**Radio-controlled trench roller, 850 mm drums**

**Who and why**
- For contractors and rental fleets that compact clay backfill in pipe trenches.
- The operator must stay out of the trench, clear of falling walls and of the machine.

**What it must do**
- Compact a strip 850 mm wide, and convert on site to work in an 800 mm trench.
- Give at least 65 kN of vibrating force in all for deep layers, and a second setting of no more than 40 kN over pipes.
- Travel at 2.4 km/h or more, and at about half that while compacting.
- Climb a 45% slope, and hold itself there when stopped.
- Turn on a centreline radius of 2.2 m or less.
- Keep its drums on the ground when its two ends stand 6 degrees out of level.
- Run an 8-hour shift on one filling of diesel, which the sites have.

**Size and handling**
- At most 2.1 m long, 1.55 m high and 1,900 kg ready to work.
- One central lifting point for a hook that needs 70 mm of clear opening.
- A tie-down point at each end for a 35 mm shackle pin.
- The machine must stay straight while it is lifted or carried.

**Safety and electrics**
- A lost signal or a stop command ends travel, vibration and engine power.
- 12 V electrics; the transmitter's spare battery charges on board.

**Environment**
- Wet clay, stones and dust, in air up to 40 °C.
- Daily checks without taking bodywork off.

**Business**
- 400 machines a year.
- Middle price class: cost matters, but a breakdown in a rental fleet costs more than a sturdy part.
- Processes and suppliers are open.

# The design

**What the trench asks**

I size for the 1,900 kg limit. A 45% slope pulls back with 7.6 kN, and rolling resistance at 15% of the load adds 2.6 kN, so the drums must pull 10.2 kN. The machine comes out at 1,688 kg, or 8.3 kN on each of two drums.

**Getting round corners and over humps**

1. **Two bodies with a joint between them.** A rigid, skid-steered frame is simpler, but at 6 degrees of twist it lifts one end of an 850 mm drum by 850 × tan 6° = 89 mm, and it tears up the clay when it turns. I put the joint midway, 525 mm from each axle. With 30 degrees of steering the radius is 525 / tan 15° = 1.96 m. A lengthwise pin lets the bodies roll 7 degrees each way.

2. **A cast yoke carries both axes.** Two 50 mm king pins steer it and a 60 mm pendulum pin lets it roll, all in bronze bushes fed by one nipple. Lifting is the hard case. Half the machine, taken as centred on its axle, hangs 461 mm from the pendulum pin's shoulder: 844 kg × 9.81 × 0.461 m = 3.8 kN m, or 180 MPa, and twice that in a snatch. The pin is therefore 42CrMo4, with a hardened and ground 4 mm fillet. Quenched and tempered, it yields at 500 MPa or more, against 360 in the snatch; the fillet's fatigue life has still to be worked out.

3. **Two 40/22 cylinders steer.** Turning a locked drum on the spot takes about 0.6 × 8.3 kN × 0.85 m / 4 = 1.06 kN m. The cylinders give 2.7 kN m at 140 bar. A pinned bar locks the joint for transport.

**Compacting right up to the wall**

4. **Each drum is split and carried from its middle.** Supports at the drum's ends would leave a loose strip along each trench wall, where hand work is worst. Instead a 31.75 mm plate stands in a 46 mm gap between the halves. The price is a 56 mm strip without pads in the middle.

5. **The outer 87 mm of each half is a bolted extension.** Without the four extensions the drums are 674 mm wide, and the machine measures 696 mm over its wheel hubs. The scrapers stop within that width, so they don't clean the extension's own ring of pads.

6. **Forged pads, 18.5 mm high, knead the clay.** Twelve stand in each ring, and neighbouring rings are staggered.

**Two forces from one shaft**

7. **The direction of rotation sets the force.** Halving it by speed alone would leave the drum's stroke almost unchanged, which doesn't spare a pipe. On each exciter shaft two fixed weights give 0.40 kg m, and a loose weight of 0.14 kg m swings between stops to add or subtract. At 42 Hz, 0.54 × 264² = 37.6 kN a drum, and the low setting gives about 18 kN. At 30 Hz the same force would need twice the weight.

8. **The shaft has its own bearings.** Each NJ 310 takes 18.8 kN and is oiled by splash; its life is to be confirmed with the supplier. An 11 cm³ gear motor beside the wheel motor drives the shaft by two equal gears. Lifting the weights at the start takes 0.54 × 9.81 = 5.3 N m; the motor gives 11 N m. Both motors run in series, so both shafts turn the same way, each seen from its motor, and both drums have the same setting.

**Keeping the shaking out of the frame**

9. **Fourteen rubber cushions carry the frame on each drum unit.** Together they give 14 × 140 = 1,960 N/mm. A frame half of about 300 kg then has its resonance near 13 Hz, and about a tenth of the drum's stroke reaches it.

10. **The outer cushions resist drive reaction.** At peak pull, 7.3 kN acts at the ground, 569 mm below the cushions' mean height. That 4.1 kN m winds the unit by 2.7 degrees against 87 kN m a radian.

**Pull, power and brakes**

11. **Four 315 cm³ wheel motors drive the drum halves directly.** At 160 bar each gives 720 N m: 4 × 720 / 0.2615 m = 11.0 kN against 10.2 kN needed. Their own tapered rollers carry the drums, which saves separate axles. The exciter's force reaches the drums through these bearings too, so the motor's maker must confirm their life before release. The pump's 36 L/min gives 2.7 km/h. A flow divider stops one drum from taking all the oil.

12. **An 18.1 kW diesel drives the pumps.** Compacting at half speed takes 4.8 kW for travel, 6.8 for vibration and 0.8 for steering. At 85% efficiency that is 14.6 kW, before fan and charge pump.

13. **Every wheel motor has a spring brake.** With one brake in each drum, the braked halves would carry only half the weight, and on 45% they would need a grip of 0.9. With all four braked, 0.45 is enough, and 4 × 1,100 N m / 0.2615 m = 16.8 kN hold against the slope's 7.6 kN. A brake adds 22 mm, and the motor's back stands only 3 mm from the exciter's gear cover. Motors and drum discs therefore stand 22 mm further out than plain motors would need, which makes the drums without extensions 674 mm wide instead of 630.

**Hoses, cooling and bodywork**

14. **Hoses and harness cross through the steering axis.** They arch under the lifting eye, where steering changes their length least. Drum hoses run down a lined slot in the support plate, covered where the drum rims pass.

15. **The fan draws only through the nose.** A baffle and a folded floor shut the radiator bay against drum dust and hot air. Engine and pumps sit in front; tanks, battery and electronics behind.

16. **Two hoods open 75 degrees on gas struts.** The controls, charger and 12 V outlet sit at the rear hood's end. The stop button there is under a lid, so the transmitter carries the emergency stop. Someone caught beside the roller can reach neither, so each end also needs a stop button outside. Lost signal or stop opens two relays in series, which cut the pump coils, brake valve and fuel solenoid.

**How the pieces are made at 400 a year**

- Frames, support plates and drum discs: S355, laser- or plasma-cut, with fits and threads cut afterwards; most are welded into units.
- Drum shells: rolled S355, with discs centred by three nibs because a rolled ring isn't truly round.
- Exciter housings, motor supports and yoke: sand-cast ductile iron, turned or bored at their fits.
- Pads: 42CrMo4 forgings; 192 a machine pay for dies.
- Exciter gears: turned, broached and hobbed.
- Shells and tanks: rotomoulded. Hoods: vacuum-formed ASA, with sloping sides to leave the tool.
- Bought: engine, pumps, motors, cylinders, valves, bearings, cushions, radiator, radio receiver and battery. The hand-held transmitter is bought too, but isn't in the parts list.

**Order of assembly**

1. Weld the frames, then cut the king pins' bores in line.
2. Join the frames by yoke and pins; screw on the lifting eye; fit the cylinders.
3. Build each drum unit: exciter, motor supports, wheel motors, drum halves, extensions, scrapers. Bring it up from below and bolt it to its frame through the cushions.
4. Fit engine, pumps, valves, cooler and exhaust, then tanks, battery and controller.
5. Lay hoses and wires; fill and bleed.
6. Lower the shells over the frames, then fit baffle and hoods, and connect the rear hood's wires.

For service, exciter oil is drained and filled at two plugs in each support plate's rim. The oil tank has a dipstick and a low drain cock.

**Check against the brief**

- Strip 850 mm: missed by the 46 mm gap between the halves, which no drum touches; the end covers span 850 mm, though the pads reach only 826 mm. A drum carried from its middle can't close the gap. Question to the buyer: may it stay? Trench of 800 mm: met, 696 mm without extensions.
- Length, height, mass: met, 1,856 mm, 1,369 mm and 1,688 kg; some 70 kg of that (diesel, oil, hoses) is estimated.
- Vibrating force: met, 75 and about 36 kN.
- Speed: met, 2.7 km/h; the variable pump gives half of it for compacting.
- Climbing 45%: pull met, 11.0 kN at 160 bar and 4 × 950 / 0.2615 m = 14.5 kN at the relief valves' 210 bar, against 10.2 kN; the grip, which must reach 0.6, is to be tested.
- Holding on 45%: brakes met, 16.8 kN against 7.6 kN; the grip of 0.45 is to be tested. Until then it must keep off anything steeper than 30%, because chocking it would send someone into the trench.
- Turning: met, 1.96 m. Ends out of level: met, 7 degrees.
- Eight hours: missed if it compacts nonstop; a shift with pauses is to be tested. Thirty litres last if the mean power stays under 12 kW; nonstop compacting at 14.6 kW would empty the tank in under 7 hours. The fuel tank must therefore hold 30 × 14.6 / 12 = 36.5 litres, and more for fan and charge pump; the rear body has to make room.
- Air at 40 °C: not shown; the heat that radiator and oil cooler must shed has to be worked out, then tested. Wet clay, stones and dust: to be tested.
- Hook: met, 80 mm hole. Tie-down: the 38.5 mm holes take the pin, but the shackle has to sit between the drums' pads, which is to be tested; if it fouls them, the support plates' eyes must reach further out. Straight when lifted: met by the lock bar; 7 degrees of roll stay free.
- Stop on lost signal: provided for, to be tested.
- 12 V and charger: met. Daily access: met, as both hoods swing open over dipstick, filters and filler caps.
- Cost: not costed; pieces and bought units must be priced at 400 a year before release.

**What is to be done next**

The model below still lacks these changes; both hold up its release.

1. Place and wire the outer stop buttons.
2. Enlarge the fuel tank before its mould is ordered.

design.py (build123d, millimetres) builds the pieces and their assembly, and ends with product, the parts list, where each made piece names the folder of its shop programs. Its other words: bodies: what moves as one, the first standing still; joins: how the copies of a body hold; joints: a tree, each at 0 in the pose drawn; stops: copies that meet at the end of a range; loops: pins that close a linkage; couples: gears, screws, belts and cables; rolls: how it runs on the floor; cables: drawn only; order: each copy with the way it comes from, and how far; show: about six seconds of the product at work; along: threaded on before the wire is fixed; yearly: how many are made in a year; spec: the ratings, loads, sizes and flows of such a product; drives: what moves each axis. Part 1 of 5:

FILE: design.py
"""Radio-controlled articulated trench roller, 850 mm drums.

Each half of the machine is drawn in its own frame: the steering axis is z, the half's outer end lies toward -y.
The front half stands in that frame; the rear half is turned round and steered.
"""

import functools
import math

from build123d import *


# ---- The machine
STEERED = 27
STEER_LOCK = 30
ROLL_LOCK = 7
AXLE_Y, AXLE_Z = -525, 261.5
HALF_WIDTH = 425
HEIGHT = 1369

# ---- Lower shells, rotomoulded
SHELL_WALL = 6
SHELL_X, SHELL_FOOT, SHELL_CORNER, SHELL_EDGE = 300, 490, 25, 10
BULKHEAD_Y, BULKHEAD_TOP = -120, 1205
PILLAR_FOOT, PILLAR_TOP_X = 800, 258  # the pillars lean in above this height
PILLAR_Y, PILLAR_KNEE = -258, (-240, 1150)
LEDGE_X, LEDGE_Z = 15, 20  # the chamfer along the belt line
ARCH = [(-715, SHELL_FOOT), (-643, 561), (-392, 561), (-330, SHELL_FOOT)]
TAIL_BEVEL_Z, TAIL_BEVEL_RUN = 541, 100
FRONT = dict(end=-961, facet=137, sweep=58, crown=30, rib=-715, panel=-700, belt=[(-900, 770), (-765, 787), (-720, 751), (PILLAR_Y, 801)])
REAR = dict(end=-895, facet=152, sweep=76, crown=40, rib=-550, panel=-640, belt=[(-815, 818), (PILLAR_Y, 812)])

# ---- Hoods, vacuum-formed
HOOD_WALL, HOOD_GAP = 5, 4
HOOD_SIDE = [(283, 740), (262, 1100), (243, 1300)]
HOOD_SHOULDER, HOOD_EDGE = 30, 13
HOOD_END = [(-118, 740), (-127, 1277)]
FRONT["profile"] = [(-957, 740), (-941, 930, 600), (-842, 1180, 150), (-520, 1244, 1200)]
REAR["profile"] = [(-893, 740), (-872, 925, 200), (-735, 1236, 60), (-420, 1274, 1500)]
HALVES = {"front": FRONT, "rear": REAR}
RIB_TOP, RIB_HIGH = (72, 112), 22
FIELD_HIGH, FIELD_RAMP = 8, 35  # the front hood's ribs start from a raised field
PANEL_HIGH, PANEL_EDGE = 7, 25
PANEL_RAKE, PANEL_TOP = 35, [(-700, 1072), (-200, 1150)]
LAMP_Y, PLINTH_TOP, PLINTH_D, PLINTH_EDGE = -290, 1305, 104, 20
RECESS_Z, RECESS_X, RECESS_Y, RECESS_EDGE = 955, 80, -828, 13  # its flanks slope
TRIM_RADIUS = 9  # the router rounds the corners of the trimmed edges
DOORWAY_X, DOORWAY_TOP = 135, 1070  # between the bodies
CYLINDER_PORT_X, CYLINDER_PORT_Z = 245, (610, 690)
FLOOR_X, FLOOR_MARGIN = 250, 14
SHELL_SCREWS, LIMITER_D, LIMITER_HOLE = [(265, -745), (265, -300)], 14, 14.5  # steel sleeves keep the bolts' load off the plastic

# ---- Grilles, reflectors, lid and locks
GRILLE_Z, GRILLE_X, GRILLE_CORNER = (581, 720), 107, 14
SIDE_GRILLE = [(153, 579), (256, 605), (256, 720), (153, 720)]
GRILLE_WIDE, SIDE_GRILLE_WIDE, SIDE_GRILLE_AT, GRILLE_HIGH, GRILLE_THICK = 244, 134, 77.5, 168, 12
GRILLE_SLOTS, GRILLE_SLOT, GRILLE_SLOPE, GRILLE_RIM = 5, 15.875, 6, 13
REFLECTOR_THICK = 2
FRONT["reflector"] = [(16, 530), (130, 503), (130, 591), (16, 559)]  # along the facet from its crease, and height
REAR["reflector"] = [(29, 804), (29, 767), (84, 714), (126, 714), (126, 804)]
LID_X, LID_Y, LID_Z, LID_CHAMFER, LID_GAP = 188, -640, 1005, (26, 40), 3
LID_AXIS, LID_NECK, LID_OPEN, LID_BUFFER_X = (22, -17), 45, 80, 135  # the concealed hinge, from the lid's gap
LOCK_X, OUTLET_X, LOCK_Z, OUTLET_HOLE = -47, 55, 981, 24.5
LATCH_X, LATCH_Z, LATCH_HOLE = -125, 1187, 16.5
LATCH_DEEP, TONGUE_LONG, TONGUE_WIDE = 22, 50, 20
KEEPER_WIDE, KEEPER_TOP, KEEPER_FOOT = 36, 1255, 36.5  # the foot lies so far over the latch's axis
HOOK_R, HOOK_WIDE, HOOK_TIP, HOOK_ROOT = 41, 10, 48, 135  # the hood latch's bill, and the angles of its ends
TRAY_X, TRAY_FLOOR, TRAY_BACK, TRAY_SIDE, TRAY_MARGIN = 140, 945, -596, 85, 8
CHARGER_AT, CHARGER_SIZE, CELL_SIZE = (-70, -640), (90, 60, 30), (70, 45, 20)
PANEL_AT, PANEL_SIZE = (70, -670), (90, 100, 70)  # the controls
HINGE_X, HINGE_UP, HINGE_IN, HOOD_OPEN = 110, 26, 17, 75
BRACKET_SPAN, STAND_POST, STAND_RADIUS, STAND_SCREW_X = (-30, 35), 25, 12, 78
STRUT_X, STRUT_BALL, STRUT_LONG, STRUT_STROKE = 257, (276, 890), 778, 360  # the hood's ball: behind the hinge, above the ground
STUD_HIGH, STUD_Z = 13, 21  # the frame's ball: out from its lug, above the deck
FRONT["stand"], REAR["stand"] = (-938, -922, -906), (-834, -821, -803)  # the base's outer edge, its screws and its inner edge
BUFFER_X = 175

# ---- Plate as the shop stocks it, and clearance holes
T2, T3, T5, T6, T8, T10, T13, T16, T19, T25, T32 = 1.9, 3.04, 4.76, 6.35, 7.94, 9.53, 12.7, 15.88, 19.05, 25.4, 31.75
TOOLING_D = 6.6  # holes that hold a large plate on the mill's table
EDGE_BREAK = 0.4  # on the cut edges that a hand meets; the flat plates get it from their programs and are drawn square
CLEAR = {3: 3.4, 4: 4.5, 5: 5.5, 6: 6.6, 8: 9, 10: 11, 12: 13.5, 16: 17.5, 20: 22}

# ---- Drums; z runs along the axle from the middle of the machine
DRUM_R, DRUM_FROM, DRUM_TO = 243, 23, 337
DISC_D, DISC_Z, DISC_NIB = 458, 319, (460.4, 40)  # 1.3 a side under the rolled shell, which is not truly round; the nibs' diameter and width
EXTENSION_FROM, COVER_Z, COVER_D = 338, HALF_WIDTH - T10, 500
EXTENSION_BORE, RING_BORE = 240, 390
COVER_SINK = 26.9  # for ISO 10642 M12
PAD_RINGS, PADS_A_RING = (58, 168, 278, 383), 12
PAD_BASE, PAD_TOP = (90, 60), (56, 53)  # round the drum, along it
PHASES = {"front": (8, 0), "rear": (13, 4)}
SCRAPER_R, SCRAPER_ANGLE, SCRAPER_D, SCRAPER_END = 297, 25, 38.1, 345
SCRAPER_BOLT, SCRAPER_GAP, TOOTH_GAP = (-7, 53), 8, 7  # bolts: radial and tangential from the bar

# ---- Drum support and cushions
SUPPORT_R, SUPPORT_TOP, SUPPORT_FACE = 235, 352, T32 / 2
HAUL_EYE, HAUL_EYE_D, HAUL_HOLE = (-283, 10), 76, 38.5
HOSE_SLOT, SLOT_CORNER, LINING = (102, 158, 336), 8, 3  # width, from, to
SLOT_COVER, SLOT_SCREW_X, SLOT_SPONGE = (138, 206, 272), 60, (222, 246)  # where the drums' rims pass the hoses
DRAIN_FLAT, LEVEL_FLAT, OIL_LEVEL, PLUG_NOTCH, NOTCH_CORNER = -225, -200, -90, 30, 4  # the exciter's plugs, in the plate's rim
CUSHION_R, CUSHION_ANGLES, CUSHION_D, CUSHION_LONG = 350, (45, 60, 90), 75, 55
OUTER_CUSHION, CUSHION_LOBE = (240, 350), 80  # far from the middle, they bear the drive's torque: 87 kN m a radian, 2.7 degrees at its peak
TUBE_D, TUBE_WALL, CHEEK_X, CHEEK_WIDE = 63.5, 9.525, 125, 90

# ---- Exciter and drum drive
CHAMBER_D, SPIGOT_D, SPIGOT_END, HOUSING_D, HOUSING_FLANGE = 242, 256, 3, 306, 16
CUP_D, CHAMBER_END, CUP_END, HUB_D, HUB_END = 258, 42, 56, 178, 80
ORING_GROOVE, LEAD_IN = (251.2, 7, 11.15), 1  # floor, from, to; the cord of 3 is squeezed 20%
FACE_SEAL = (88.4, 1.6)  # recess for the O-ring under motor, gear case and cover; the cord of 2 is squeezed 20%
BEARING_BORE, BEARING_D, BEARING_WIDE, BEARING_Z = 50, 110, 27, 44  # cylindrical roller bearing NJ 310 C4: 0.07 to 0.1 of radial play, of which the fits take 0.035 and a shaft 20 K warmer 0.018
BEARING_SHIM, END_FLOAT, CAGE_ROOM = 0.5, 0.6, (95, 1)  # the shims are picked so that the shaft floats by this much; 20 K take 0.03 of it
INNER_SEAT, OUTER_SEAT, STOP_HOLE = 50.025, 109.96, 19.97  # m6, N7, and a press fit for the stop pin
SAE_A_PILOT, SAE_A_CENTRES, SAE_B_PILOT, SAE_B_CENTRES = 82.55, 106.4, 101.6, 146  # SAE J744 two-bolt flanges
SHAFT_MIDDLE, SHAFT_SEAT, WEIGHT_Z = 64, 56, 10.5
MOTOR_SHAFT, MOTOR_KEY = (15.875, 32), (3.97, 9.8)  # SAE J744 16-1: diameter and length; the keyway's width and its floor from the axis
MODULE, TEETH, BACKLASH, TOOTH_WIDE = 2, 65, 0.2, 12  # two like spur gears put the exciter motor beside the wheel motor; 210 N on their teeth
GEAR_HUB, GEAR_SEAT, GEAR_RECESS, GEAR_KEY = (36, 27), 21, (24, 5.7), 16  # the hub's diameter and length; the length of the shafts' seats; the room for the end screw; the key's length
CASE_R, CASE_ROOM, CASE_SCREW_R, CASE_BORE = 87, 70, 79, 72
CASE_FLOOR, CASE_HIGH, CASE_LID, CASE_SPIGOT, MOTOR_PAD = 5, 23, 7, 2, (134, 96, 22)
KEY = (16, 10, 22, 6, 32.3)  # DIN 6885: width, height, length, depth in the shaft, hub's keyway from the axis
FIXED_R, FIXED_HUB, SHIFTING_R, WEIGHT_HUB, STOP_R, STOP_D = 117, 45, 116, 48, 76, 20  # 0.40 and 0.14 kg m: 37 or 18 kN a drum at 42 Hz
WEIGHT_BUSH_D = 72
BELL_D, BELL_FLANGE, BELL_FOOT, BELL_NECK, BELL_WALL = 406, 20, 334, 284, 14
BELL_TOP, BELL_LID, BELL_NOTCH, BELL_WINDOW = 259, 22, 119, (180, 110)  # the window for the gear case: its width, and its floor from the axle
MOTOR_PILOT, MOTOR_FLANGE_D, MOTOR_FLANGE, HUB_PILOT = 160, 230, 16, 100
MOTOR_BACK, MOTOR_NOSE, EXCITER_LONG = 113, 348, 86  # the wheel motor is 235 long, of which its brake takes 22
MOTOR_PORTS, BRAKE_PORT, PORT_FACE = [(-21.5, 186), (21.5, 186)], (6.5, 158), (58, 207)  # across and along the axle; they point up into the bell's notch, from a flat of this height and end
EXCITER_PORTS, LEAK_PORT, EXCITER_PORT_X = [(-39, 200), (39, 152)], (6.5, 184), 148  # each hose's place in the slot, and its port's along the axle; the ports point up, outside the bell

# ---- Frames
FRAME_X = CHEEK_X + T13 + CUSHION_LONG
FRAME_OUTSIDE = FRAME_X + T25
FRAME_END, FRAME_INNER, FRAME_FOOT, FRAME_ARCH, LEG_Y = -832, -138, 262, 300, -205
DECK_Z, DECK_X, DECK_Y, WALL_Y = 700, 215, -160, -146
DECK_TOP = DECK_Z + T19
TIE_Y, TIE_WIDE = -775, 38.1
OUTRIGGER_X, OUTRIGGER_WIDE = 287, 40

# ---- Steering and pendulum joint
ROLL_Z, YOKE_Z, COLUMN_D, BARREL_D, BARREL_Y = 410, (305.4, 696), 96, 104, 60
KING_D, KING_SEAT, KING_DEEP, KING_FLANGE = 50, 60, 50, (100, 12)
PENDULUM_D, PENDULUM_SEAT, PENDULUM_BUSH, PENDULUM_FLANGE, PENDULUM_NECK, PENDULUM_FILLET = 60, 70, 35, (160, 22), 84, 4
BUSH_FLANGE, THRUST_PLAY, RUNNING_PLAY, PRESS = 3.7, 0.3, 0.08, 0.08
KING_SHIM = 1  # picked to take up the scatter of the welded tongues
LOWER_TONGUE_Z = YOKE_Z[0] - BUSH_FLANGE - KING_SHIM - THRUST_PLAY - T25
TONGUE_X, TONGUE_NOSE, ROLL_STOP_UP = 120, 68, 110
CYLINDER_Z, CYLINDER_BASE, LEVER, ARM_Z = 640, (65, -300), 105, 668
ARM_END, ARM_ROOT, ARM_SEAT, CUTTER_R = 133, 660, 74, 8
EYE_BORE, EYE_WIDE, EYE_BALL, EYE_HOUSING = 25, 20, 35.5, (58, 16)  # spherical plain bearings GE 25, which may tilt 5 degrees here; 22 kN are 39 MPa on their linings
PIN_THREAD, PIN_RELIEF, PIN_COLLAR, PIN_FLATS, PIN_TAPPED = (20, 1.5, 25), (17.7, 2.5), 42, 36, (21, 26)  # diameter, pitch, length
GREASE_Z = 570  # one nipple feeds the four bushes through the yoke's hollow
LIFT_EYE_Z, LIFT_HOLE, EYE_ARCH, EYE_LEG = 1185, 80, (85, 1105), 50  # the hoses pass through its arch
EYE_FOOT, EYE_SCREWS, GUSSET_X, GUSSET = [(150, -105), (150, 20), (126, 55)], [(130, -80), (108, 36)], 92, (85, 300)
LOCK_PIVOT, LOCK_STOW, LOCK_SCREWS = (-112, 425), 110, [(-160, 393), (-160, 315)]
LOCK_WIDE, LOCK_TAIL, LOCK_HOLE, LOCK_SWING = 46, 62, 16.5, 100  # it swings past the level by more than the pendulum tilts it
LOCK_SLOT, LOCK_LEAD_IN = 4, 19.5  # the pin finds its hole within a degree of steering

# ---- On the decks
CRANK_Z, FLYWHEEL_Y, PUMP_LONG = 810, -335, 120
ENGINE_FEET, MOUNT_D, MOUNT_HIGH = [(185, -700), (185, -410)], 50, 40
RADIATOR_X, RADIATOR_Y, RADIATOR_Z, RADIATOR_SCREW, RADIATOR_TANK = 185, (-875, -820), (600, 1000), (202, -850), 30
ENGINE_Y, FILTER_AT, SILENCER_AT, HEADER_AT = (-735, -400), (25, -310, 1125), (-170, -575, 1020), (122, -540, 1112)
FAN_Y, FAN_HUB, SHROUD_R, SHROUD_Y = -804, 120, 162, (-812, -785)  # the fan is on the crankshaft's line
POST_X, BAFFLE_Y, BAFFLE_SCREW_Z, GUARD_Y, GUARD_SCREW_Z = 197, -823, (800, 980), -777, (850, 900)
GUARD_RINGS, GUARD_SLOT, GUARD_SECTORS = range(80, SHROUD_R, 11), 8, range(-20, 201, 55)
BAFFLE_EDGE, BAFFLE_X, BAFFLE_FOOT, BAFFLE_SEAL = [(274, 790), (263, 975, 30), (243, 1005, 30), (243, 1089, 30), (137, 1156, 60)], 274, 497, 8  # the hood's inside, with room for its strut
BAY_Y, BAY_FOOT, BAY_GAP, BAY_RIM = -853, 491, 2, (223, -812)  # the wall stands 20 before the support plate, which moves on its cushions; the shell's own floor reaches in to the rim
BAY_FLANGE, BAY_SCREWS, ACCESS_D = 63, [(-799, 560), (-799, 680)], 25
PIPE_AT, PIPE_END, PIPE_D, PIPE_WALL, PIPE_BEND, WRAP_D = (-160, -197), (-350, 300), 31.75, 1.6, 64, 44  # it starts at this y and ends at this z, under the body
PIPE_SCREWS, BELLOWS_Y, CUFF, LOWER_WRAP = [(38, 0), (-38, 0)], (-440, -330), 20, 240
WELL_X = 138  # the deck's opening round the engine, which moves on its mounts
BLOCK_AT, BLOCK_SIZE, BLOCK_ROWS = (160, -243), (130, 160, 80), (-57, -19, 19, 57)
CAVITY_X, CAVITY_D, NEAR_PORT_X, FAR_PORT_X, PORT_D, BLOCK_SCREW = 38, 20, -2, -38, 18, (19, 38)
BLOCK_LEVELS, GALLERY_D = {"A": 58, "P": 44, "B": 30, "T": 16}, 9
CAVITY_THREAD, CAVITY_STEPS, CAVITY_PILOT = 14, [(18.5, 27), (17.5, 41), (16.5, 55), (15.5, 69)], (15, 70)  # diameter, depth
FUEL_FILTER_AT, FUEL_FILTER_TURN, CAN_D, CAN_HIGH, CAN_Y = (188, -503), 45, 54, 130, 33  # it stands askew, clear of the engine as that moves on its mounts
DIVIDER_AT, DIVIDER_SCREW = (-165, -280), 62
TANK_AT, TANK_SIZE, TANK_EDGE, TANK_WALL = (145, -388), (190, 380, 480), 25, 5
TANK_KNEE, TANK_LEAN = 380, 10  # above this height the outer side leans in with the shell's pillar
NECK_X, NECK_BORE, FUEL_OUTLET, DRAIN_D, STRAP_X = -44, 44, (20, 50), 38, 32  # the holes in a tank's inner side are at (y, z)
PICK_UP_RUN, PICK_UP_Z = 15, 9  # the fuel's pick-up hose runs so far straight, then slopes down to this height in the tank
FILTER_X, FILTER_HOLE, OIL_OUTLET, CASE_DRAIN, BOSS_HOLE = -28, 72, (-82, 55), (-82, 370), 40
DIPSTICK_AT, DIPSTICK_MARKS, SUMP_AT, SUMP_HOLE = (-28, 120), (405, 385), (10, 135), 60  # the oil's highest and lowest level; the drain's boss hangs through the deck
COCK_Z, COCK_SIZE = 305, (30, 56, 26)  # the drain cock, low on the rear wall, where a pan stands under it
STRAP_WIDE, STRAP_THICK, STRAP_FOOT, STRAP_RADIUS = 25.4, 3, 30, 5
DECK_STOP, STOW_PLAY = (70, 38.1), 1.5
FOAM, FOAM_GAP = (200, 25, 10), 7  # under each strap, squeezed 30%
BAFFLE_FOAM = (25, 268, 28)  # on the shell's walls, squeezed 30%
FOAM_PAD, PAD_UP = (24, 12, 2.2), 32  # on the stops and the straps' legs, squeezed 30%
BATTERY_AT, BATTERY_SIZE = (-85, -708), (242, 175, 190)  # EN 50342 size L2
BOX_AT, BOX_SIZE, BOARD_SIZE, BOARD_Z = (160, -742), (150, 110, 76), (130, 90), 10
FUSE_AT, FUSE_SIZE, RECEIVER_AT = (108, -642), (76, 50, 60), (205, -650)

# ---- Hoses and cables
HOSE, PILOT_HOSE, RETURN_HOSE, SUCTION_HOSE, FUEL_HOSE = 16, 10, 24, 34, 8  # outside; their bores are 10, 5, 16, 25 and 5
SUCTION_RISE, SUCTION_TOP = (60, 45), (-105, 930)  # the suction hose leaves pump and tank at these angles, and arches to this y and z of the rear half
HARNESS, BATTERY_CABLE, CABLE, LEAD = 12, 10, 8, 5


# ---- Helpers


def outline(points, inset=0.0):
    """A sketch through (x, y) or (x, y, corner radius) points, made smaller all round by inset."""
    with BuildSketch(mode=Mode.PRIVATE) as sketch:
        turn = sum(a[0] * b[1] - a[1] * b[0] for a, b in zip(points, [*points[1:], points[0]]))
        Polygon(*[p[:2] for p in (points if turn > 0 else points[::-1])], align=None)
        for x, y, radius in (p for p in points if len(p) == 3):
            fillet(sketch.vertices().sort_by_distance((x, y, 0))[0], radius)
        if inset:
            offset(amount=-inset, kind=Kind.INTERSECTION)
    return sketch.sketch


def both_sides(points):
    """The right half of a symmetric outline, completed."""
    return [*points, *[(-p[0], *p[1:]) for p in reversed(points) if p[0]]]


def along(a, b, x):
    """The height at x of the line through a and b."""
    return a[1] + (b[1] - a[1]) * (x - a[0]) / (b[0] - a[0])


def polar(radius, angle):
    return radius * math.cos(math.radians(angle)), radius * math.sin(math.radians(angle))


def circle_of(count, radius, start=0):
    return [polar(radius, start + 360 * k / count) for k in range(count)]


def prism(plane, points, start, end, inset=0.0):
    """An outline on a plane, from start to end along the plane's normal."""
    with BuildPart(mode=Mode.PRIVATE) as part:
        extrude(plane.offset(start) * outline(points, inset), amount=end - start, dir=plane.z_dir)
    return part.part


def ruled(*sections):
    """A solid with straight flanks through outlines given as points in space."""
    return Solid.make_loft([Wire.make_polygon(points) for points in sections], ruled=True)


SIDE, END = Plane.YZ, Plane((0, 0, 0), (1, 0, 0), (0, -1, 0))  # seen from +x: (y, z); seen from the outer end: (x, z)


def holes(d, points):
    """Round holes in the sketch that is being drawn."""
    with Locations(*points):
        Circle(d / 2, mode=Mode.SUBTRACT)


def revolved(profile):
    """A solid of revolution about z from (diameter, z) points."""
    with BuildPart(mode=Mode.PRIVATE) as part:
        revolve(END * outline([(p[0] / 2, *p[1:]) for p in profile]), Axis.Z)
    return part.part


def rod(d, a, b, mode=Mode.ADD):
    """A cylinder from a to b in the part that is being built."""
    a, b = Vector(*a), Vector(*b)
    add(Solid.make_cylinder(d / 2, (b - a).length, Plane(a, z_dir=b - a)), mode=mode)


def block(x, y, z, radius=0, mode=Mode.ADD):
    """A box between pairs of coordinates, with rounded upright edges, in the part that is being built."""
    add(prism(Plane.XY, [(u, v, radius) if radius else (u, v) for u, v in ((x[0], y[0]), (x[1], y[0]), (x[1], y[1]), (x[0], y[1]))], *z), mode=mode)


def blind(d, mouth, way, deep, drill=None):
    """A drilled hole with its point; with drill, it is tapped to d for deep and drilled on at the core size."""
    core, bottom = drill or (d, deep)
    shape = [(0, -1), (d, -1), (d, deep), *([(core, deep), (core, bottom)] if drill else []), (0, bottom + 0.3 * core)]
    add(Plane(mouth, z_dir=way).location * revolved(shape), mode=Mode.SUBTRACT)


def turns(line):
    """The angle at each corner of a line; to the left is positive."""
    ways = [math.atan2(b[1] - a[1], b[0] - a[0]) for a, b in zip(line, line[1:])]
    return [(math.degrees(b - a) + 180) % 360 - 180 for a, b in zip(ways, ways[1:])]


def bent(line, thick, radius):
    """The section of a bent strip that lies to the left of a line."""
    angles = [0, *turns(line), 0]
    right, left = [], []
    for k, (point, angle) in enumerate(zip(line, angles)):
        a, b = line[max(k - 1, 0)], line[max(k, 1)]
        way = math.degrees(math.atan2(b[1] - a[1], b[0] - a[0])) + angle / 2 + 90
        dx, dy = polar(thick / math.cos(math.radians(angle / 2)), way)
        right.append((*point, *([radius + thick * (angle > 0)] if angle else [])))
        left.append((point[0] + dx, point[1] + dy, *([radius + thick * (angle < 0)] if angle else [])))
    return right + left[::-1]


def four(x, y):
    return [(x, y), (-x, y), (-x, -y), (x, -y)]


def around(at, points):
    return [(at[0] + x, at[1] + y) for x, y in points]


# ---- Skin


def shell_plan(half):
    return both_sides([(half["facet"], half["end"], 60), (SHELL_X, half["end"] + half["sweep"], SHELL_CORNER), (SHELL_X, BULKHEAD_Y, 14)])


def pillar_x(z):
    return along((PILLAR_FOOT, SHELL_X), (BULKHEAD_TOP, PILLAR_TOP_X), z)


def belt_line(half, lift=0):
    """The seam between shell and hood, from the outer end over the pillar."""
    points = [(-1000, half["belt"][0][1]), *half["belt"], PILLAR_KNEE, (BULKHEAD_Y - 20, BULKHEAD_TOP), (-100, BULKHEAD_TOP)]
    foot = len(points) - 4
    points = [(y - lift * (k in (foot, foot + 1)), z + lift) for k, (y, z) in enumerate(points)]
    return [points[0], *[(*p, TRIM_RADIUS) for p in points[1:-1]], points[-1]]


def shell_body(half, wall=0):
    """The closed moulding of a lower shell, or the room inside it."""
    slope = LEDGE_Z / LEDGE_X
    sink = wall * math.hypot(1, slope)
    corner_y, corner_z = half["belt"][0]
    run_out = [(-1000, corner_z + 2 * LEDGE_Z), (corner_y + 5, corner_z + 1.5 * LEDGE_Z), *([] if half is FRONT else [(corner_y + 100, corner_z)])]
    belt = [*run_out, *half["belt"][1:], (-100, along(*half["belt"][-2:], -100))]
    roof = lambda x, up: [(x, y, z + up) for y, z in belt] + [(x, -100, 400), (x, -1000, 400)]
    crest, eave = SHELL_X - 2 * LEDGE_X - (sink - wall) / slope, SHELL_X + LEDGE_X
    top = BULKHEAD_TOP + 25 - wall

    def pillar(z):
        x, y = pillar_x(z), along((half["belt"][-1][1], PILLAR_Y), PILLAR_KNEE[::-1], z)
        return Plane.XY.offset(z) * outline(both_sides([(x, BULKHEAD_Y, SHELL_EDGE + 4), (x, y + LEDGE_Z), (x - 2 * LEDGE_X, y - LEDGE_Z)]), wall)

    with BuildPart(mode=Mode.PRIVATE) as body:
        add(prism(Plane.XY, shell_plan(half), SHELL_FOOT + wall, top + 1, wall))
        if half is REAR:
            end, drop = half["end"], TAIL_BEVEL_Z - SHELL_FOOT
            bevel = [(end - TAIL_BEVEL_RUN, TAIL_BEVEL_Z + drop), (end + TAIL_BEVEL_RUN, SHELL_FOOT, 60), (0, SHELL_FOOT), (0, 1400), (end - TAIL_BEVEL_RUN, 1400)]
            add(prism(SIDE, bevel, -400, 400, wall), mode=Mode.INTERSECT)
        fillet([e for e in body.edges() if e.bounding_box().max.Z < TAIL_BEVEL_Z + 10 and e.bounding_box().size.X < 400 or e.center().Y > -130 and e.center().Z < 500], SHELL_EDGE - wall)
        with BuildPart(mode=Mode.INTERSECT):
            add(ruled(roof(-eave, -2 * LEDGE_Z - sink), roof(-crest, LEDGE_Z - wall), roof(crest, LEDGE_Z - wall), roof(eave, -2 * LEDGE_Z - sink)))
            loft([pillar(700), pillar(top)], ruled=True)
    return body.part


def roof_z(half, y):
    """The height of a hood's middle strip, away from its bends."""
    corners = [*half["profile"][2:], HOOD_END[1]]
    return along(*(corners[:2] if y < corners[1][0] else corners[1:]), y)


def hood_side_x(z):
    return along(HOOD_SIDE[0][::-1], HOOD_SIDE[1][::-1], z)


def hood_end_y(z):
    return along(HOOD_END[0][::-1], HOOD_END[1][::-1], z)


@functools.cache
def hood_body(which, grown=0, recess=True):
    """The tool that a hood is formed over; grown by the wall, it is the hood's outside."""
    half = HALVES[which]
    inset, foot = HOOD_WALL - grown, HOOD_SIDE[0][1]
    facet = half["facet"] - inset / 5
    beyond = HOOD_END[1][0] + 60
    profile = [(along(half["profile"][0][::-1], half["profile"][1][1::-1], 700), 700), *half["profile"][1:], (beyond, roof_z(half, beyond)), (beyond, 700)]
    run = SHELL_X - half["facet"]
    side = both_sides([(hood_side_x(720), 720 - inset), (*HOOD_SIDE[1], 900), (HOOD_SIDE[2][0], HOOD_SIDE[2][1] + inset)])
    within = prism(SIDE, [(-1100, foot), (hood_end_y(foot) - inset, foot), (hood_end_y(1400) - inset, 1400), (-1100, 1400)], -400, 400)
    with BuildPart(mode=Mode.PRIVATE) as dome:
        strip = outline(profile, inset)
        extrude(SIDE.offset(-facet) * strip, amount=2 * facet, dir=(1, 0, 0))
        for way in (1, -1):
            flank = Vector(way * run, half["sweep"], -half["crown"])
            extrude(SIDE.offset(way * facet) * strip, amount=flank.length, dir=flank.normalized())
        add(prism(END, side, 0, 1100, inset), mode=Mode.INTERSECT)
        shoulders = [e for e in dome.edges() if min(abs((e @ t).X) for t in (0, 1)) > 230 and e.center().Z > 730 and e.center().Y < (-100 if e.center().Z > 1200 else -200)]
        fillet([e for e in shoulders if e.geom_type != GeomType.LINE or abs((e % 0).Z) > 1e-4], HOOD_SHOULDER - inset)

    def ended(part):
        solid = part.intersect(within).solids()[0]
        rim = [e for e in solid.edges() if all(abs((e @ t).Y - hood_end_y((e @ t).Z) + inset) < 0.01 for t in (0, 0.5, 1))]
        return solid.fillet(HOOD_EDGE - inset, sorted(rim, key=lambda e: -e.center().Z)[:-1])

    def ridge(left, right, heights):
        """It runs along the roof, through these (y, height over the roof)."""
        crest = [(y, roof_z(half, y) + high) for y, high in heights]
        section = outline([(left - 60, -40), (left, 0, 25), (right, 0, 25), (right + 60, -40)], inset)
        lengths = [Solid.extrude(Pos(0, *a) * (END * section.face()), (0, b[0] - a[0], b[1] - a[1])) for a, b in zip(crest, crest[1:])]
        return [*lengths[:-1], ended(lengths[-1])]

    start, knee = half["rib"], half["profile"][3][0]
    ramp = [(start - 10, -2), (start + FIELD_RAMP, FIELD_HIGH)] if half is FRONT else [(start, -8), (start + 90, RIB_HIGH / 2)]
    with BuildPart(mode=Mode.PRIVATE) as body:
        add(ended(dome.solid()))
        if half is FRONT:
            add(ridge(-sum(RIB_TOP) / 2, sum(RIB_TOP) / 2, [*ramp, (knee, FIELD_HIGH), (-100, FIELD_HIGH)]))
        for way in (1, -1):
            # a rib on the roof
            add(ridge(*sorted(way * x for x in RIB_TOP), [*ramp, (knee, RIB_HIGH - 5), (-100, RIB_HIGH)]))
            # the raised panel on the side
            panel = lambda out, grow: [(way * (hood_side_x(z) + out - inset), y, z) for y, z in (
                (half["panel"] - PANEL_RAKE - grow, foot), (half["panel"] - grow, along(*PANEL_TOP, half["panel"]) + grow), (PANEL_TOP[1][0], PANEL_TOP[1][1] + grow), (PANEL_TOP[1][0], foot))]
            add(ruled(panel(-2 * PANEL_HIGH, 2 * PANEL_EDGE), panel(PANEL_HIGH, -PANEL_EDGE)))
        if half is REAR and recess:
            # the lamp's plinth, and the finger recess under the lid
            rim = PLINTH_D - 0.6 * inset
            with Locations((0, LAMP_Y, PLINTH_TOP - inset)):
                add(revolved([(0, 0), (rim, 0, PLINTH_EDGE - inset), (rim + 150, -50), (0, -50)]))
            scoop = finger_recess(inset)
            add(scoop, mode=Mode.SUBTRACT)
            rims = body.faces().filter_by(lambda f: f.center().Y < -750 and f.center().Z > 800 and abs(f.bounding_box().size.X - 2 * facet) < 1).edges()
            fillet([e for e in rims if all(scoop.distance_to(e @ t) < 0.01 for t in (0, 0.5, 1))], RECESS_EDGE - inset)
    return body.part


def recess_y(z):
    return RECESS_Y + (z - RECESS_Z) / 20


def finger_recess(grown):
    """The scoop under the lid; it opens upward, so that the hood leaves its tool."""
    with BuildPart(mode=Mode.PRIVATE) as recess:
        add(prism(SIDE, [(RECESS_Y - 80, RECESS_Z - 30), (RECESS_Y, RECESS_Z, 12), (recess_y(1100), 1100), (RECESS_Y - 80, 1100)], -250, 250, -grown))
        plan = lambda z, x: Plane.XY.offset(z) * outline(both_sides([(x + 54, RECESS_Y - 90), (x - 12, RECESS_Y + 20)]), -grown)
        loft([plan(z, RECESS_X + (z - RECESS_Z) / 4) for z in (800, 1200)], ruled=True, mode=Mode.INTERSECT)
        fillet([e for e in recess.edges() if abs(e.center().X) > 50 and e.center().Y > RECESS_Y - 70 and e.center().Z < 1090], 10 + grown)
    return recess.part


def lid_edge(gap=0):
    """The lid's outline seen from behind, from its top on one side to the other."""
    x, z = LID_X + gap, LID_Z - gap
    return both_sides([(x, 1300), (x, z + LID_CHAMFER[1], TRIM_RADIUS + gap), (x - LID_CHAMFER[0], z, TRIM_RADIUS + gap)])


def lid_plan(gap):
    """The lid's opening seen from above."""
    return both_sides([(LID_X + gap, -900), (LID_X + gap, LID_Y + gap, TRIM_RADIUS)])


def roof_frame():
    """On the rear roof, over the middle of the lid's gap."""
    y = LID_Y + LID_GAP / 2
    return Plane((0, y, roof_z(REAR, y)), (1, 0, 0), (0, roof_z(REAR, y - 1) - roof_z(REAR, y), 1))


def recess_frame(x):
    """On the recess's back wall; z points outward."""
    return Plane((x, recess_y(LOCK_Z), LOCK_Z), (1, 0, 0), (0, -20, 1))


def make_hood(which):
    half = HALVES[which]
    with BuildPart() as hood:
        add(hood_body(which, HOOD_WALL))
        add(hood_body(which), mode=Mode.SUBTRACT)
        add(prism(SIDE, [*belt_line(half, HOOD_GAP), (-100, 1400), (-1000, 1400)], -400, 400), mode=Mode.INTERSECT)
        if half is REAR:
            with BuildPart(mode=Mode.SUBTRACT):
                add(prism(END, lid_edge(LID_GAP), 500, 900))
                add(prism(Plane.XY, lid_plan(LID_GAP), 900, 1400), mode=Mode.INTERSECT)
            with Locations((0, LAMP_Y, PLINTH_TOP), recess_frame(LOCK_X).location):
                Cylinder(LATCH_HOLE / 2, 20, mode=Mode.SUBTRACT)
            with Locations(recess_frame(OUTLET_X)):
                Cylinder(OUTLET_HOLE / 2, 20, mode=Mode.SUBTRACT)
    return hood.part


def make_lid():
    with BuildPart() as lid:
        add(hood_body("rear", HOOD_WALL, False))
        add(hood_body("rear", 0, False), mode=Mode.SUBTRACT)
        add(prism(END, lid_edge(), -LID_Y, 900), mode=Mode.INTERSECT)
    return lid.part


def arch_line():
    flank = lambda a, b: (along(a[::-1], b[::-1], SHELL_FOOT - 20), SHELL_FOOT - 20)
    return [flank(*ARCH[:2]), *[(*p, TRIM_RADIUS) for p in ARCH[1:3]], flank(*ARCH[2:])]


def floor_opening(half):
    """The opening under a shell, through which it goes down over the frame."""
    end = half["end"] + FLOOR_MARGIN if half is FRONT else half["end"] + 48  # it clears the support plate as the cushions give
    x, step = BAY_RIM
    corner = end + half["sweep"] * (x - half["facet"]) / (SHELL_X - half["facet"])
    outer = [(half["facet"], end, 30), (x, corner, 15), (x, step, TRIM_RADIUS), (FLOOR_X, step, TRIM_RADIUS)] if half is FRONT else [(FLOOR_X - 25, end, 15), (FLOOR_X, end + 40, 15)]
    return both_sides([*outer, (FLOOR_X, BULKHEAD_Y - 14, TRIM_RADIUS)])


def doorway():
    """The bulkhead's opening for joint, hoses and steering cylinders, from its foot up and down again."""
    low, high = CYLINDER_PORT_Z
    round_end = (high - low) / 2 - 1
    return both_sides([(DOORWAY_X, SHELL_FOOT - 20), (DOORWAY_X, low, 10), (CYLINDER_PORT_X, low, round_end), (CYLINDER_PORT_X, high, round_end), (DOORWAY_X, high, 10), (DOORWAY_X, DOORWAY_TOP, 30)])


def grille_windows():
    """The three openings in the nose, seen from the front."""
    middle = both_sides([(GRILLE_X, z, GRILLE_CORNER) for z in GRILLE_Z])
    return [middle, *[[(way * x, z, GRILLE_CORNER) for x, z in SIDE_GRILLE] for way in (1, -1)]]


def make_shell(which):
    half = HALVES[which]
    with BuildPart() as shell:
        add(shell_body(half))
        add(shell_body(half, SHELL_WALL), mode=Mode.SUBTRACT)
        add(prism(SIDE, [*belt_line(half), (-100, 400), (-1000, 400)], -400, 400), mode=Mode.INTERSECT)
        add(prism(SIDE, arch_line(), -400, 400), mode=Mode.SUBTRACT)
        add(prism(Plane.XY, floor_opening(half), SHELL_FOOT - 1, SHELL_FOOT + (10 if half is FRONT else 35)), mode=Mode.SUBTRACT)
        add(prism(END, doorway(), -BULKHEAD_Y - 1, -BULKHEAD_Y + 20), mode=Mode.SUBTRACT)
        for window in grille_windows() if half is FRONT else []:
            add(prism(END, window, 890, 1000), mode=Mode.SUBTRACT)
        with Locations([(x, y, SHELL_FOOT + SHELL_WALL) for x, y in both_sides(SHELL_SCREWS)]):
            Hole(LIMITER_HOLE / 2, SHELL_WALL)
        with Locations(END.offset(-BULKHEAD_Y).location * Pos(LATCH_X, LATCH_Z)):
            Cylinder(LATCH_HOLE / 2, 20, mode=Mode.SUBTRACT)
    return shell.part


def facet_frame(half, way):
    """On a shell's angled end face: x runs outward from the crease and y is up; z points out of the shell on the +x side, into it on the other."""
    run = Vector(way * (SHELL_X - half["facet"]), half["sweep"], 0).normalized()
    return Plane((way * half["facet"], half["end"], 0), run, run.cross(Vector(0, 0, 1)))


def grille_slots(width):
    """Half the distance between the centres of each slot's round ends, and its height."""
    pitch = (GRILLE_Z[1] - GRILLE_Z[0]) / GRILLE_SLOTS
    return [(width / 2 - GRILLE_RIM, (k - (GRILLE_SLOTS - 1) / 2) * pitch + pitch / 2 - GRILLE_SLOT / 2) for k in range(GRILLE_SLOTS)]


def make_grille(width):
    """A bank of louvres; it stands behind its window, a piece of its own."""
    with BuildPart() as grille:
        Box(width, GRILLE_HIGH, GRILLE_THICK, align=(Align.CENTER, Align.CENTER, Align.MIN))
        for x, y in grille_slots(width):
            with BuildSketch():
                with Locations((0, y)):
                    SlotCenterToCenter(2 * x, GRILLE_SLOT)
            extrude(amount=GRILLE_THICK, mode=Mode.SUBTRACT)
            edge = y - GRILLE_SLOT / 2
            slope = [(edge - GRILLE_SLOPE, GRILLE_THICK), (edge, GRILLE_THICK - GRILLE_SLOPE), (edge + GRILLE_SLOPE, GRILLE_THICK)]
            add(prism(SIDE, slope, -width, width), mode=Mode.SUBTRACT)
    return grille.part


def make_reflector(points):
    with BuildPart() as reflector:
        extrude(outline([(x, y, 9) for x, y in points]), amount=REFLECTOR_THICK)
    return reflector.part


# ---- Hole patterns that two pieces share

HUB_SCREWS = circle_of(10, 70)
EXTENSION_SCREWS = circle_of(5, 160, 18)
COVER_SCREWS = circle_of(4, 214, 30)
HOUSING_SCREWS = circle_of(8, 141, 14)  # turned off the plate's axes, so that the two sides' screws miss each other
BELL_SCREWS = [polar(183, angle) for angle in (40, 65, 125, 185, 255, 322)]  # clear of notch, window and oil ways, and of the other side's screws
MOTOR_SCREWS = circle_of(7, 100, 180)
SAE_A_SCREWS = [(0, SAE_A_CENTRES / 2), (0, -SAE_A_CENTRES / 2)]
EXCITER_SCREWS = [(y, x) for x, y in SAE_A_SCREWS]
GEAR_CENTRES = MODULE * TEETH
NOSE_SCREWS = circle_of(6, CASE_SCREW_R, 30)  # in the housing's hub; the gear case takes four of them
CASE_SCREWS = NOSE_SCREWS[1:5]
CASE_LID_SCREWS = [(GEAR_CENTRES / 2, side * CASE_SCREW_R) for side in (1, -1)] + around((GEAR_CENTRES, 0), circle_of(6, CASE_SCREW_R, -90)[:4])
CUSHION_ARC = [polar(CUSHION_R, angle) for angle in sorted({*CUSHION_ANGLES, *[180 - angle for angle in CUSHION_ANGLES]})]
CUSHIONS = CUSHION_ARC + both_sides([OUTER_CUSHION])
TUBES = [CUSHION_ARC[0], CUSHION_ARC[-1]]
SLOT_SCREWS = both_sides([(SLOT_SCREW_X, SLOT_COVER[1] + 8), (SLOT_SCREW_X, SLOT_COVER[2] - 10)])
KING_SCREWS = circle_of(4, 38, 45)
PENDULUM_SCREWS = circle_of(6, 62)
CAP_SCREWS = circle_of(3, 17, 90)
BOARD_SCREWS = four(BOARD_SIZE[0] / 2 - 15, BOARD_SIZE[1] / 2 - 5)
BOX_LID_SCREWS = four(BOX_SIZE[0] / 2 - 5, BOX_SIZE[1] / 2 - 5)
BOX_SCREWS = [(0, -BOX_SIZE[1] / 2 - 9), (-BOX_SIZE[0] / 2 + 15, BOX_SIZE[1] / 2 + 9)]
BOX_PLUGS, SOCKET_Y, SOCKET_THREAD = (-45, 0, 45), -30, 20
BOX_SOCKETS = [(x, SOCKET_Y) for x in BOX_PLUGS]
SMALL_BOX_SCREWS, CHARGER_SCREWS, CAN_SCREWS = (both_sides([(x, 0)]) for x in (30, 53, 24))
TRAY_SCREWS = around(CHARGER_AT, CHARGER_SCREWS) + around(PANEL_AT, CHARGER_SCREWS)
COCK_AT, FUSE_SCREWS = (TANK_AT[0] + SUMP_AT[0], COCK_Z), both_sides([(FUSE_SIZE[0] / 2 + 8, 0)])


def scraper_point(radial, tangential, way=1):
    """A point of the support plate, given from a scraper bar's centre."""
    (x, y), (u, v) = polar(SCRAPER_R + radial, SCRAPER_ANGLE), polar(tangential, SCRAPER_ANGLE + 90)
    return way * (x + u), y + v


SCRAPER_SCREWS = [scraper_point(SCRAPER_BOLT[0], k * SCRAPER_BOLT[1], way) for way in (1, -1) for k in (1, -1)]


# ---- Drums


def make_rolled_shell(wide):
    """Plate rolled to a ring; the seam is welded, and the rims are broken."""
    with BuildPart() as shell:
        with BuildSketch():
            Circle(DRUM_R)
            Circle(DRUM_R - T13, mode=Mode.SUBTRACT)
        extrude(amount=wide)
        chamfer(shell.edges().filter_by(GeomType.CIRCLE).group_by(SortBy.RADIUS)[-1], EDGE_BREAK)
    return shell.part


def make_drum_shell():
    return make_rolled_shell(DRUM_TO - DRUM_FROM)


def make_extension_shell():
    return make_rolled_shell(COVER_Z - EXTENSION_FROM)


def disc_outline():
    """Three nibs centre a disc in an oval shell too, and are dressed if they are tight; the fillet weld runs all round, on the side that nothing is bolted to."""
    d, wide = DISC_NIB
    with BuildSketch(mode=Mode.PRIVATE) as disc:
        with PolarLocations(d / 2, 3):
            Rectangle(wide, wide)
        Circle(d / 2, mode=Mode.INTERSECT)
        Circle(DISC_D / 2)
    return disc.sketch


def make_drum_disc():
    with BuildPart() as disc:
        with BuildSketch():
            add(disc_outline())
            holes(HUB_PILOT, [(0, 0)])
            holes(CLEAR[16], HUB_SCREWS)
            holes(16, EXTENSION_SCREWS)
            holes(TOOLING_D, circle_of(5, 205, 54))
        extrude(amount=T19)
    return disc.part


def make_extension_flange():
    with BuildPart() as flange:
        with BuildSketch():
            add(disc_outline())
            holes(EXTENSION_BORE, [(0, 0)])
            holes(CLEAR[16], EXTENSION_SCREWS)
        extrude(amount=T13)
    return flange.part


def make_cover_ring():
    with BuildPart() as ring:
        with BuildSketch():
            add(disc_outline())
            holes(RING_BORE, [(0, 0)])
            holes(12, COVER_SCREWS)
        extrude(amount=T16)
    return ring.part


def make_end_cover():
    with BuildPart() as cover:
        with BuildSketch():
            Circle(COVER_D / 2)
        extrude(amount=T10)
        with Locations([(x, y, T10) for x, y in COVER_SCREWS]):
            CounterSinkHole(CLEAR[12] / 2, COVER_SINK / 2, counter_sink_angle=90)
    return cover.part


def pad_cylinder(radius):
    """The drum's round under a pad; the pad's origin is on the shell."""
    return Solid.make_cylinder(radius, 200, Plane((0, -100, -DRUM_R), (1, 0, 0), (0, 1, 0)))


PAD_SAG = DRUM_R - math.sqrt(DRUM_R**2 - (PAD_BASE[0] / 2) ** 2)


def pad_body():
    """A pad with its hollow underside filled."""
    high = AXLE_Z - DRUM_R
    size = lambda k, z: along((-PAD_SAG, PAD_BASE[k]), (high - 1, PAD_TOP[k]), z) / 2
    with BuildPart(mode=Mode.PRIVATE) as pad:
        add(prism(END, both_sides([(size(0, -PAD_SAG), -PAD_SAG), (size(0, -PAD_SAG) - 0.4, 3 - PAD_SAG), (size(0, high + 2), high + 2)]), -50, 50))
        add(prism(SIDE, both_sides([(size(1, -10), -10), (size(1, high + 2), high + 2)]), -60, 60), mode=Mode.INTERSECT)
        add(pad_cylinder(AXLE_Z), mode=Mode.INTERSECT)
    return pad.part


def make_pad():
    with BuildPart() as pad:
        add(pad_body())
        add(pad_cylinder(DRUM_R), mode=Mode.SUBTRACT)
    return pad.part


def make_scraper_bar():
    with BuildPart() as bar:
        Cylinder(SCRAPER_D / 2, SCRAPER_END - SUPPORT_FACE - T13, align=(Align.CENTER, Align.CENTER, Align.MIN))
    return bar.part

def make_scraper_flange():
    """x points away from the axle; the origin is the bar's centre."""
    x, y = SCRAPER_BOLT
    with BuildPart() as flange:
        with BuildSketch():
            add(outline([(x - 20, -y - 20, 18), (x + 17, -y - 20, 18), (28, 0, 60), (x + 17, y + 20, 18), (x - 20, y + 20, 18)]))
            holes(CLEAR[12], [(x, y), (x, -y)])
        extrude(amount=T13)
    return flange.part


def make_scraper_comb():
    """x runs along the axle from the machine's middle, y toward the axle from the bar's skin; a tooth reaches into each lane between the pads."""
    skin = SCRAPER_R - SCRAPER_D / 2
    spine, tip, clear = skin - AXLE_Z - SCRAPER_GAP, skin - DRUM_R - SCRAPER_GAP, PAD_BASE[1] / 2 + TOOTH_GAP
    edge = [(PAD_RINGS[0] - 15, spine)]
    for a, b in zip(PAD_RINGS, PAD_RINGS[1:]):
        edge += [(a + clear - 1, spine, 3), (a + clear + 1, tip, 2), (min(b - clear, SCRAPER_END) - 1, tip, 2), (b - clear + 1, spine, 3)]
    with BuildPart() as comb:
        extrude(outline([(edge[0][0], 0), *edge[:-1], (edge[-2][0], 0)]), amount=T8)
    return comb.part


# ---- Drum support


# The drain and the filler, which is also the level hole: mouth, way in, length. They meet the chamber between the two housings' spigots.
OIL_WAYS = [((0, DRAIN_FLAT, T32 / 2), (0, 1, 0), -DRAIN_FLAT - SPIGOT_D / 2 + 5), ((LEVEL_FLAT, OIL_LEVEL, T32 / 2), (1, 0, 0), 118)]
OIL_THREAD, OIL_DRILL = (12, 1.5, 14), 10.5  # diameter, pitch, depth


def make_support_plate(lead_in=LEAD_IN):
    """x points toward the joint, y up; the origin is the axle."""
    lug = lambda way: [(way * 200, -60), (*scraper_point(24, -85, way), 25), (*scraper_point(24, 25, way), 40),
                       (way * (TUBES[0][0] + 66), TUBES[0][1] + 5, 45), (way * (TUBES[0][0] + 20), TUBES[0][1] + 60, 45), (way * 75, SUPPORT_TOP, 60)]
    wide, low, high = HOSE_SLOT
    with BuildPart() as plate:
        with BuildSketch() as plan:
            Circle(SUPPORT_R)
            add(outline([*lug(1), *lug(-1)[::-1]]))
            with Locations(HAUL_EYE):
                Circle(HAUL_EYE_D / 2)
            holes(HAUL_HOLE, [HAUL_EYE])
            holes(SPIGOT_D, [(0, 0)])
            holes(TUBE_D + 0.2, TUBES)
            with Locations((0, (low + high) / 2)):
                RectangleRounded(wide, high - low, SLOT_CORNER, mode=Mode.SUBTRACT)
            holes(12, both_sides(HOUSING_SCREWS))
            holes(16, both_sides(BELL_SCREWS))
            holes(CLEAR[12], SCRAPER_SCREWS)
            holes(TOOLING_D, both_sides([(105, -185), (210, 45), (110, 255)]))
            holes(CLEAR[6], SLOT_SCREWS)
            for (x, y, _), (u, v, _), _ in OIL_WAYS:
                with Locations((x - u * PLUG_NOTCH / 2, y - v * PLUG_NOTCH / 2)):
                    RectangleRounded(PLUG_NOTCH, PLUG_NOTCH, NOTCH_CORNER, mode=Mode.SUBTRACT)
                rim = plan.vertices().filter_by(lambda corner: abs(math.hypot(corner.X, corner.Y) - SUPPORT_R) < 0.01)
                fillet(rim.sort_by_distance((x, y, 0))[:2], NOTCH_CORNER / 2)
        extrude(amount=T32)
        for mouth, inward, long in OIL_WAYS:
            blind(OIL_THREAD[0], mouth, inward, OIL_THREAD[2], (OIL_DRILL, long))
        if lead_in:
            chamfer(plate.edges().filter_by(GeomType.CIRCLE).filter_by(lambda e: abs(2 * e.radius - SPIGOT_D) < 0.01), lead_in)
    return plate.part


def make_slot_cover():
    """One on each face of the support plate: the hoses pass the drums' rims in a shut channel."""
    wide, low, high = SLOT_COVER
    with BuildPart() as cover:
        with BuildSketch():
            with Locations((0, (low + high) / 2)):
                RectangleRounded(wide, high - low, 8)
            holes(CLEAR[6], SLOT_SCREWS)
        extrude(amount=T3)
    return cover.part


def make_cross_tube():
    with BuildPart() as tube:
        Cylinder(TUBE_D / 2, 2 * CHEEK_X)
        Cylinder(TUBE_D / 2 - TUBE_WALL, 2 * CHEEK_X, mode=Mode.SUBTRACT)
    return tube.part


def make_cushion_beam():
    with BuildPart() as beam:
        with BuildSketch():
            SlotArc(Edge.make_three_point_arc(TUBES[0], (0, CUSHION_R), TUBES[1]), CHEEK_WIDE)
            (x, y), lobe = OUTER_CUSHION, CUSHION_LOBE / 2
            for side in (1, -1):
                add(outline([(side * u, *rest) for u, *rest in ((x + lobe, TUBES[0][1]), (x + lobe, y + lobe, lobe), (0, y + lobe), (0, y), CUSHION_ARC[1])]))
            holes(12, CUSHIONS)
        extrude(amount=T13)
    return beam.part


# ---- Exciter and drum drive

HOUSING_FACE = SUPPORT_FACE + HOUSING_FLANGE
BEARING_END = BEARING_Z + BEARING_WIDE
HUB_THREAD = (15.5, 18.5)  # tapped, drilled
CUP_SHOULDER = BEARING_END + END_FLOAT / 2 + BEARING_SHIM
SHAFT_END = BEARING_END + 1 + GEAR_SEAT
MOTOR_MOUTH = [(FACE_SEAL[0], 0), (FACE_SEAL[0], -FACE_SEAL[1]), (SAE_A_PILOT + 0.6, -FACE_SEAL[1]), (SAE_A_PILOT, -FACE_SEAL[1] - 0.3)]
HUB_MOUTH = around((0, HUB_END), MOTOR_MOUTH)
CUP_BORE = [(BEARING_D + 2, CHAMBER_END), (OUTER_SEAT, CHAMBER_END + 1), (OUTER_SEAT, CUP_SHOULDER), (CAGE_ROOM[0], CUP_SHOULDER), (CAGE_ROOM[0], CUP_SHOULDER + CAGE_ROOM[1])]
HOUSING_OUTSIDE = [(CUP_D + 4, HOUSING_FACE), (CUP_D + 4, HOUSING_FACE + 3), (CUP_D + 2, CUP_END, 6), (HUB_D + 3, CUP_END, 8), (HUB_D, HUB_END)]
HOUSING_INSIDE = [(CHAMBER_D - 2, CHAMBER_END, 4), (CHAMBER_D + 1, SPIGOT_END)]


def make_exciter_housing():
    floor, low, high = ORING_GROOVE
    spigot = SPIGOT_D - RUNNING_PLAY
    with BuildPart() as housing:
        add(revolved([(spigot - 2, SPIGOT_END), (spigot, SPIGOT_END + 2), (spigot, low), (floor, low), (floor, high), (spigot, high), (spigot, SUPPORT_FACE),
                      (HOUSING_D - RUNNING_PLAY, SUPPORT_FACE), (HOUSING_D - RUNNING_PLAY, HOUSING_FACE - 1), (HOUSING_D - RUNNING_PLAY - 2, HOUSING_FACE), *HOUSING_OUTSIDE,
                      *HUB_MOUTH, (SAE_A_PILOT, CUP_BORE[-1][1]), *CUP_BORE[::-1], *HOUSING_INSIDE]))
        with Locations([(x, y, HOUSING_FACE) for x, y in HOUSING_SCREWS]):
            Hole(CLEAR[12] / 2, HOUSING_FLANGE)
        for x, y in NOSE_SCREWS:
            blind(6, (x, y, HUB_END), (0, 0, -1), HUB_THREAD[0], (5, HUB_THREAD[1]))
    return housing.part


COVER_FLANGE, COVER_PILOT, SMALL_SINK = 8, 6, 13.44  # for ISO 10642 M6


def make_exciter_cover():
    """Shuts the idle end, on the same face as the gear case."""
    pilot = SAE_A_PILOT - RUNNING_PLAY
    with BuildPart() as cover:
        add(revolved([(0, -COVER_PILOT), (pilot - 2, -COVER_PILOT), (pilot, 1 - COVER_PILOT), (pilot, 0), (HUB_D - 4, 0), (HUB_D - 4, COVER_FLANGE - 1), (HUB_D - 6, COVER_FLANGE), (0, COVER_FLANGE)]))
        with Locations([(x, y, COVER_FLANGE) for x, y in NOSE_SCREWS]):
            CounterSinkHole(CLEAR[6] / 2, SMALL_SINK / 2, counter_sink_angle=90)
    return cover.part


GEAR_JOURNAL, KEY_TOP, END_THREAD = MOTOR_SHAFT[0] - 0.03, MOTOR_KEY[1] - 0.15, (16, 19)


def shaft_profile(end):
    """One half of the exciter shaft, from its end to the middle."""
    seat, middle, shoulder = SHAFT_SEAT - RUNNING_PLAY, SHAFT_MIDDLE - RUNNING_PLAY, WEIGHT_Z + T25 - 0.4
    nose = [(GEAR_JOURNAL - 1, end), (GEAR_JOURNAL, end - 0.5), (GEAR_JOURNAL, BEARING_END + 1, 0.8)] if end > BEARING_END + 1 else []
    return [*nose, (BEARING_BORE - 2, BEARING_END + 1), (INNER_SEAT, BEARING_END), (INNER_SEAT, shoulder), (seat - 2, shoulder), (seat, shoulder - 1), (seat, WEIGHT_Z), (middle - 1, WEIGHT_Z), (middle, WEIGHT_Z - 0.5)]


def make_exciter_shaft():
    wide, _, long, deep, _ = KEY
    with BuildPart() as shaft:
        add(revolved([(0, SHAFT_END), *shaft_profile(SHAFT_END), *[(d, -z) for d, z in shaft_profile(BEARING_END + 1)[::-1]], (0, -BEARING_END - 1)]))
        with BuildSketch(Plane.YZ.offset(SHAFT_SEAT / 2 - deep)):
            with Locations((0, WEIGHT_Z + T25 / 2), (0, -WEIGHT_Z - T25 / 2)):
                SlotOverall(long, wide, rotation=90)
        extrude(amount=deep, mode=Mode.SUBTRACT)
        with BuildSketch(Plane.YZ.offset(KEY_TOP - MOTOR_KEY[0])):
            with Locations((0, SHAFT_END - GEAR_SEAT / 2)):
                SlotOverall(GEAR_KEY, MOTOR_KEY[0], rotation=90)
        extrude(amount=MOTOR_KEY[0], mode=Mode.SUBTRACT)
        blind(6, (0, 0, SHAFT_END), (0, 0, -1), END_THREAD[0], (5, END_THREAD[1]))
    return shaft.part


PITCH_R = MODULE * TEETH / 2
TIP_R, ROOT_R = PITCH_R + MODULE, PITCH_R - 1.25 * MODULE
GEAR_OUTSIDE = [(GEAR_HUB[0] - 1, GEAR_HUB[1]), (GEAR_HUB[0], GEAR_HUB[1] - 0.5), (GEAR_HUB[0], TOOTH_WIDE, 2), (2 * TIP_R, TOOTH_WIDE), (2 * TIP_R, 0)]
GEAR_INSIDE = [(GEAR_RECESS[0], 0), GEAR_RECESS, (MOTOR_SHAFT[0], GEAR_RECESS[1]), (MOTOR_SHAFT[0], GEAR_HUB[1] - 1), (MOTOR_SHAFT[0] + 2, GEAR_HUB[1])]


def tooth_gap():
    """The gap on -x between two involute flanks of 20 degrees."""
    base = PITCH_R * math.cos(math.radians(20))
    involute = lambda r: math.sqrt((r / base) ** 2 - 1) - math.acos(base / r)
    half = lambda r: math.degrees((math.pi * MODULE + BACKLASH) / (4 * PITCH_R) + involute(r) - involute(PITCH_R))
    flanks = [[polar(r, 180 + side * half(r)) for r in (ROOT_R, PITCH_R, TIP_R + 0.2)] for side in (1, -1)]
    with BuildSketch(mode=Mode.PRIVATE) as gap:
        with BuildLine():
            for flank, other in zip(flanks, (0, -1)):
                ThreePointArc(*flank)
                Line(flanks[0][other], flanks[1][other])
        make_face()
    return gap.sketch


def make_exciter_gear():
    """One on the exciter's shaft and one on its motor's, keyed, and clamped by an end screw; they dip in the oil that the case holds back."""
    wide, floor = MOTOR_KEY
    with BuildPart() as gear:
        add(revolved([*GEAR_OUTSIDE, *GEAR_INSIDE]))
        block((0, floor), (-wide / 2, wide / 2), (0, GEAR_HUB[1]), mode=Mode.SUBTRACT)
        with BuildSketch():
            with PolarLocations(0, TEETH):
                add(tooth_gap())
        extrude(amount=TOOTH_WIDE, mode=Mode.SUBTRACT)
    return gear.part


def case_outline(radius):
    """Round both gears; the origin is the axle, and the motor lies on +x."""
    with BuildSketch(mode=Mode.PRIVATE) as sketch:
        with Locations((GEAR_CENTRES / 2, 0)):
            SlotCenterToCenter(GEAR_CENTRES, 2 * radius)
    return sketch.sketch


CASE_SEAL_R = CASE_ROOM + (FACE_SEAL[0] - SAE_A_PILOT) / 2


def make_gear_case():
    """It stands on the housing's hub. The rim of its bore holds back 0.1 litre, which the splash through the bearing keeps up."""
    pilot = SAE_A_PILOT - RUNNING_PLAY
    with BuildPart() as case:
        extrude(case_outline(CASE_R), amount=CASE_HIGH)
        rod(pilot, (0, 0, -COVER_PILOT), (0, 0, 0))
        extrude(Pos(0, 0, CASE_FLOOR) * case_outline(CASE_ROOM), amount=CASE_HIGH, mode=Mode.SUBTRACT)
        extrude(Pos(0, 0, CASE_HIGH) * case_outline(CASE_SEAL_R), amount=-FACE_SEAL[1], mode=Mode.SUBTRACT)
        Hole(CASE_BORE / 2)
        with Locations([(x, y, CASE_HIGH) for x, y in CASE_SCREWS]):
            Hole(CLEAR[6] / 2)
        for x, y in CASE_LID_SCREWS:
            blind(6, (x, y, CASE_HIGH), (0, 0, -1), HUB_THREAD[0], (5, HUB_THREAD[1]))
    return case.part
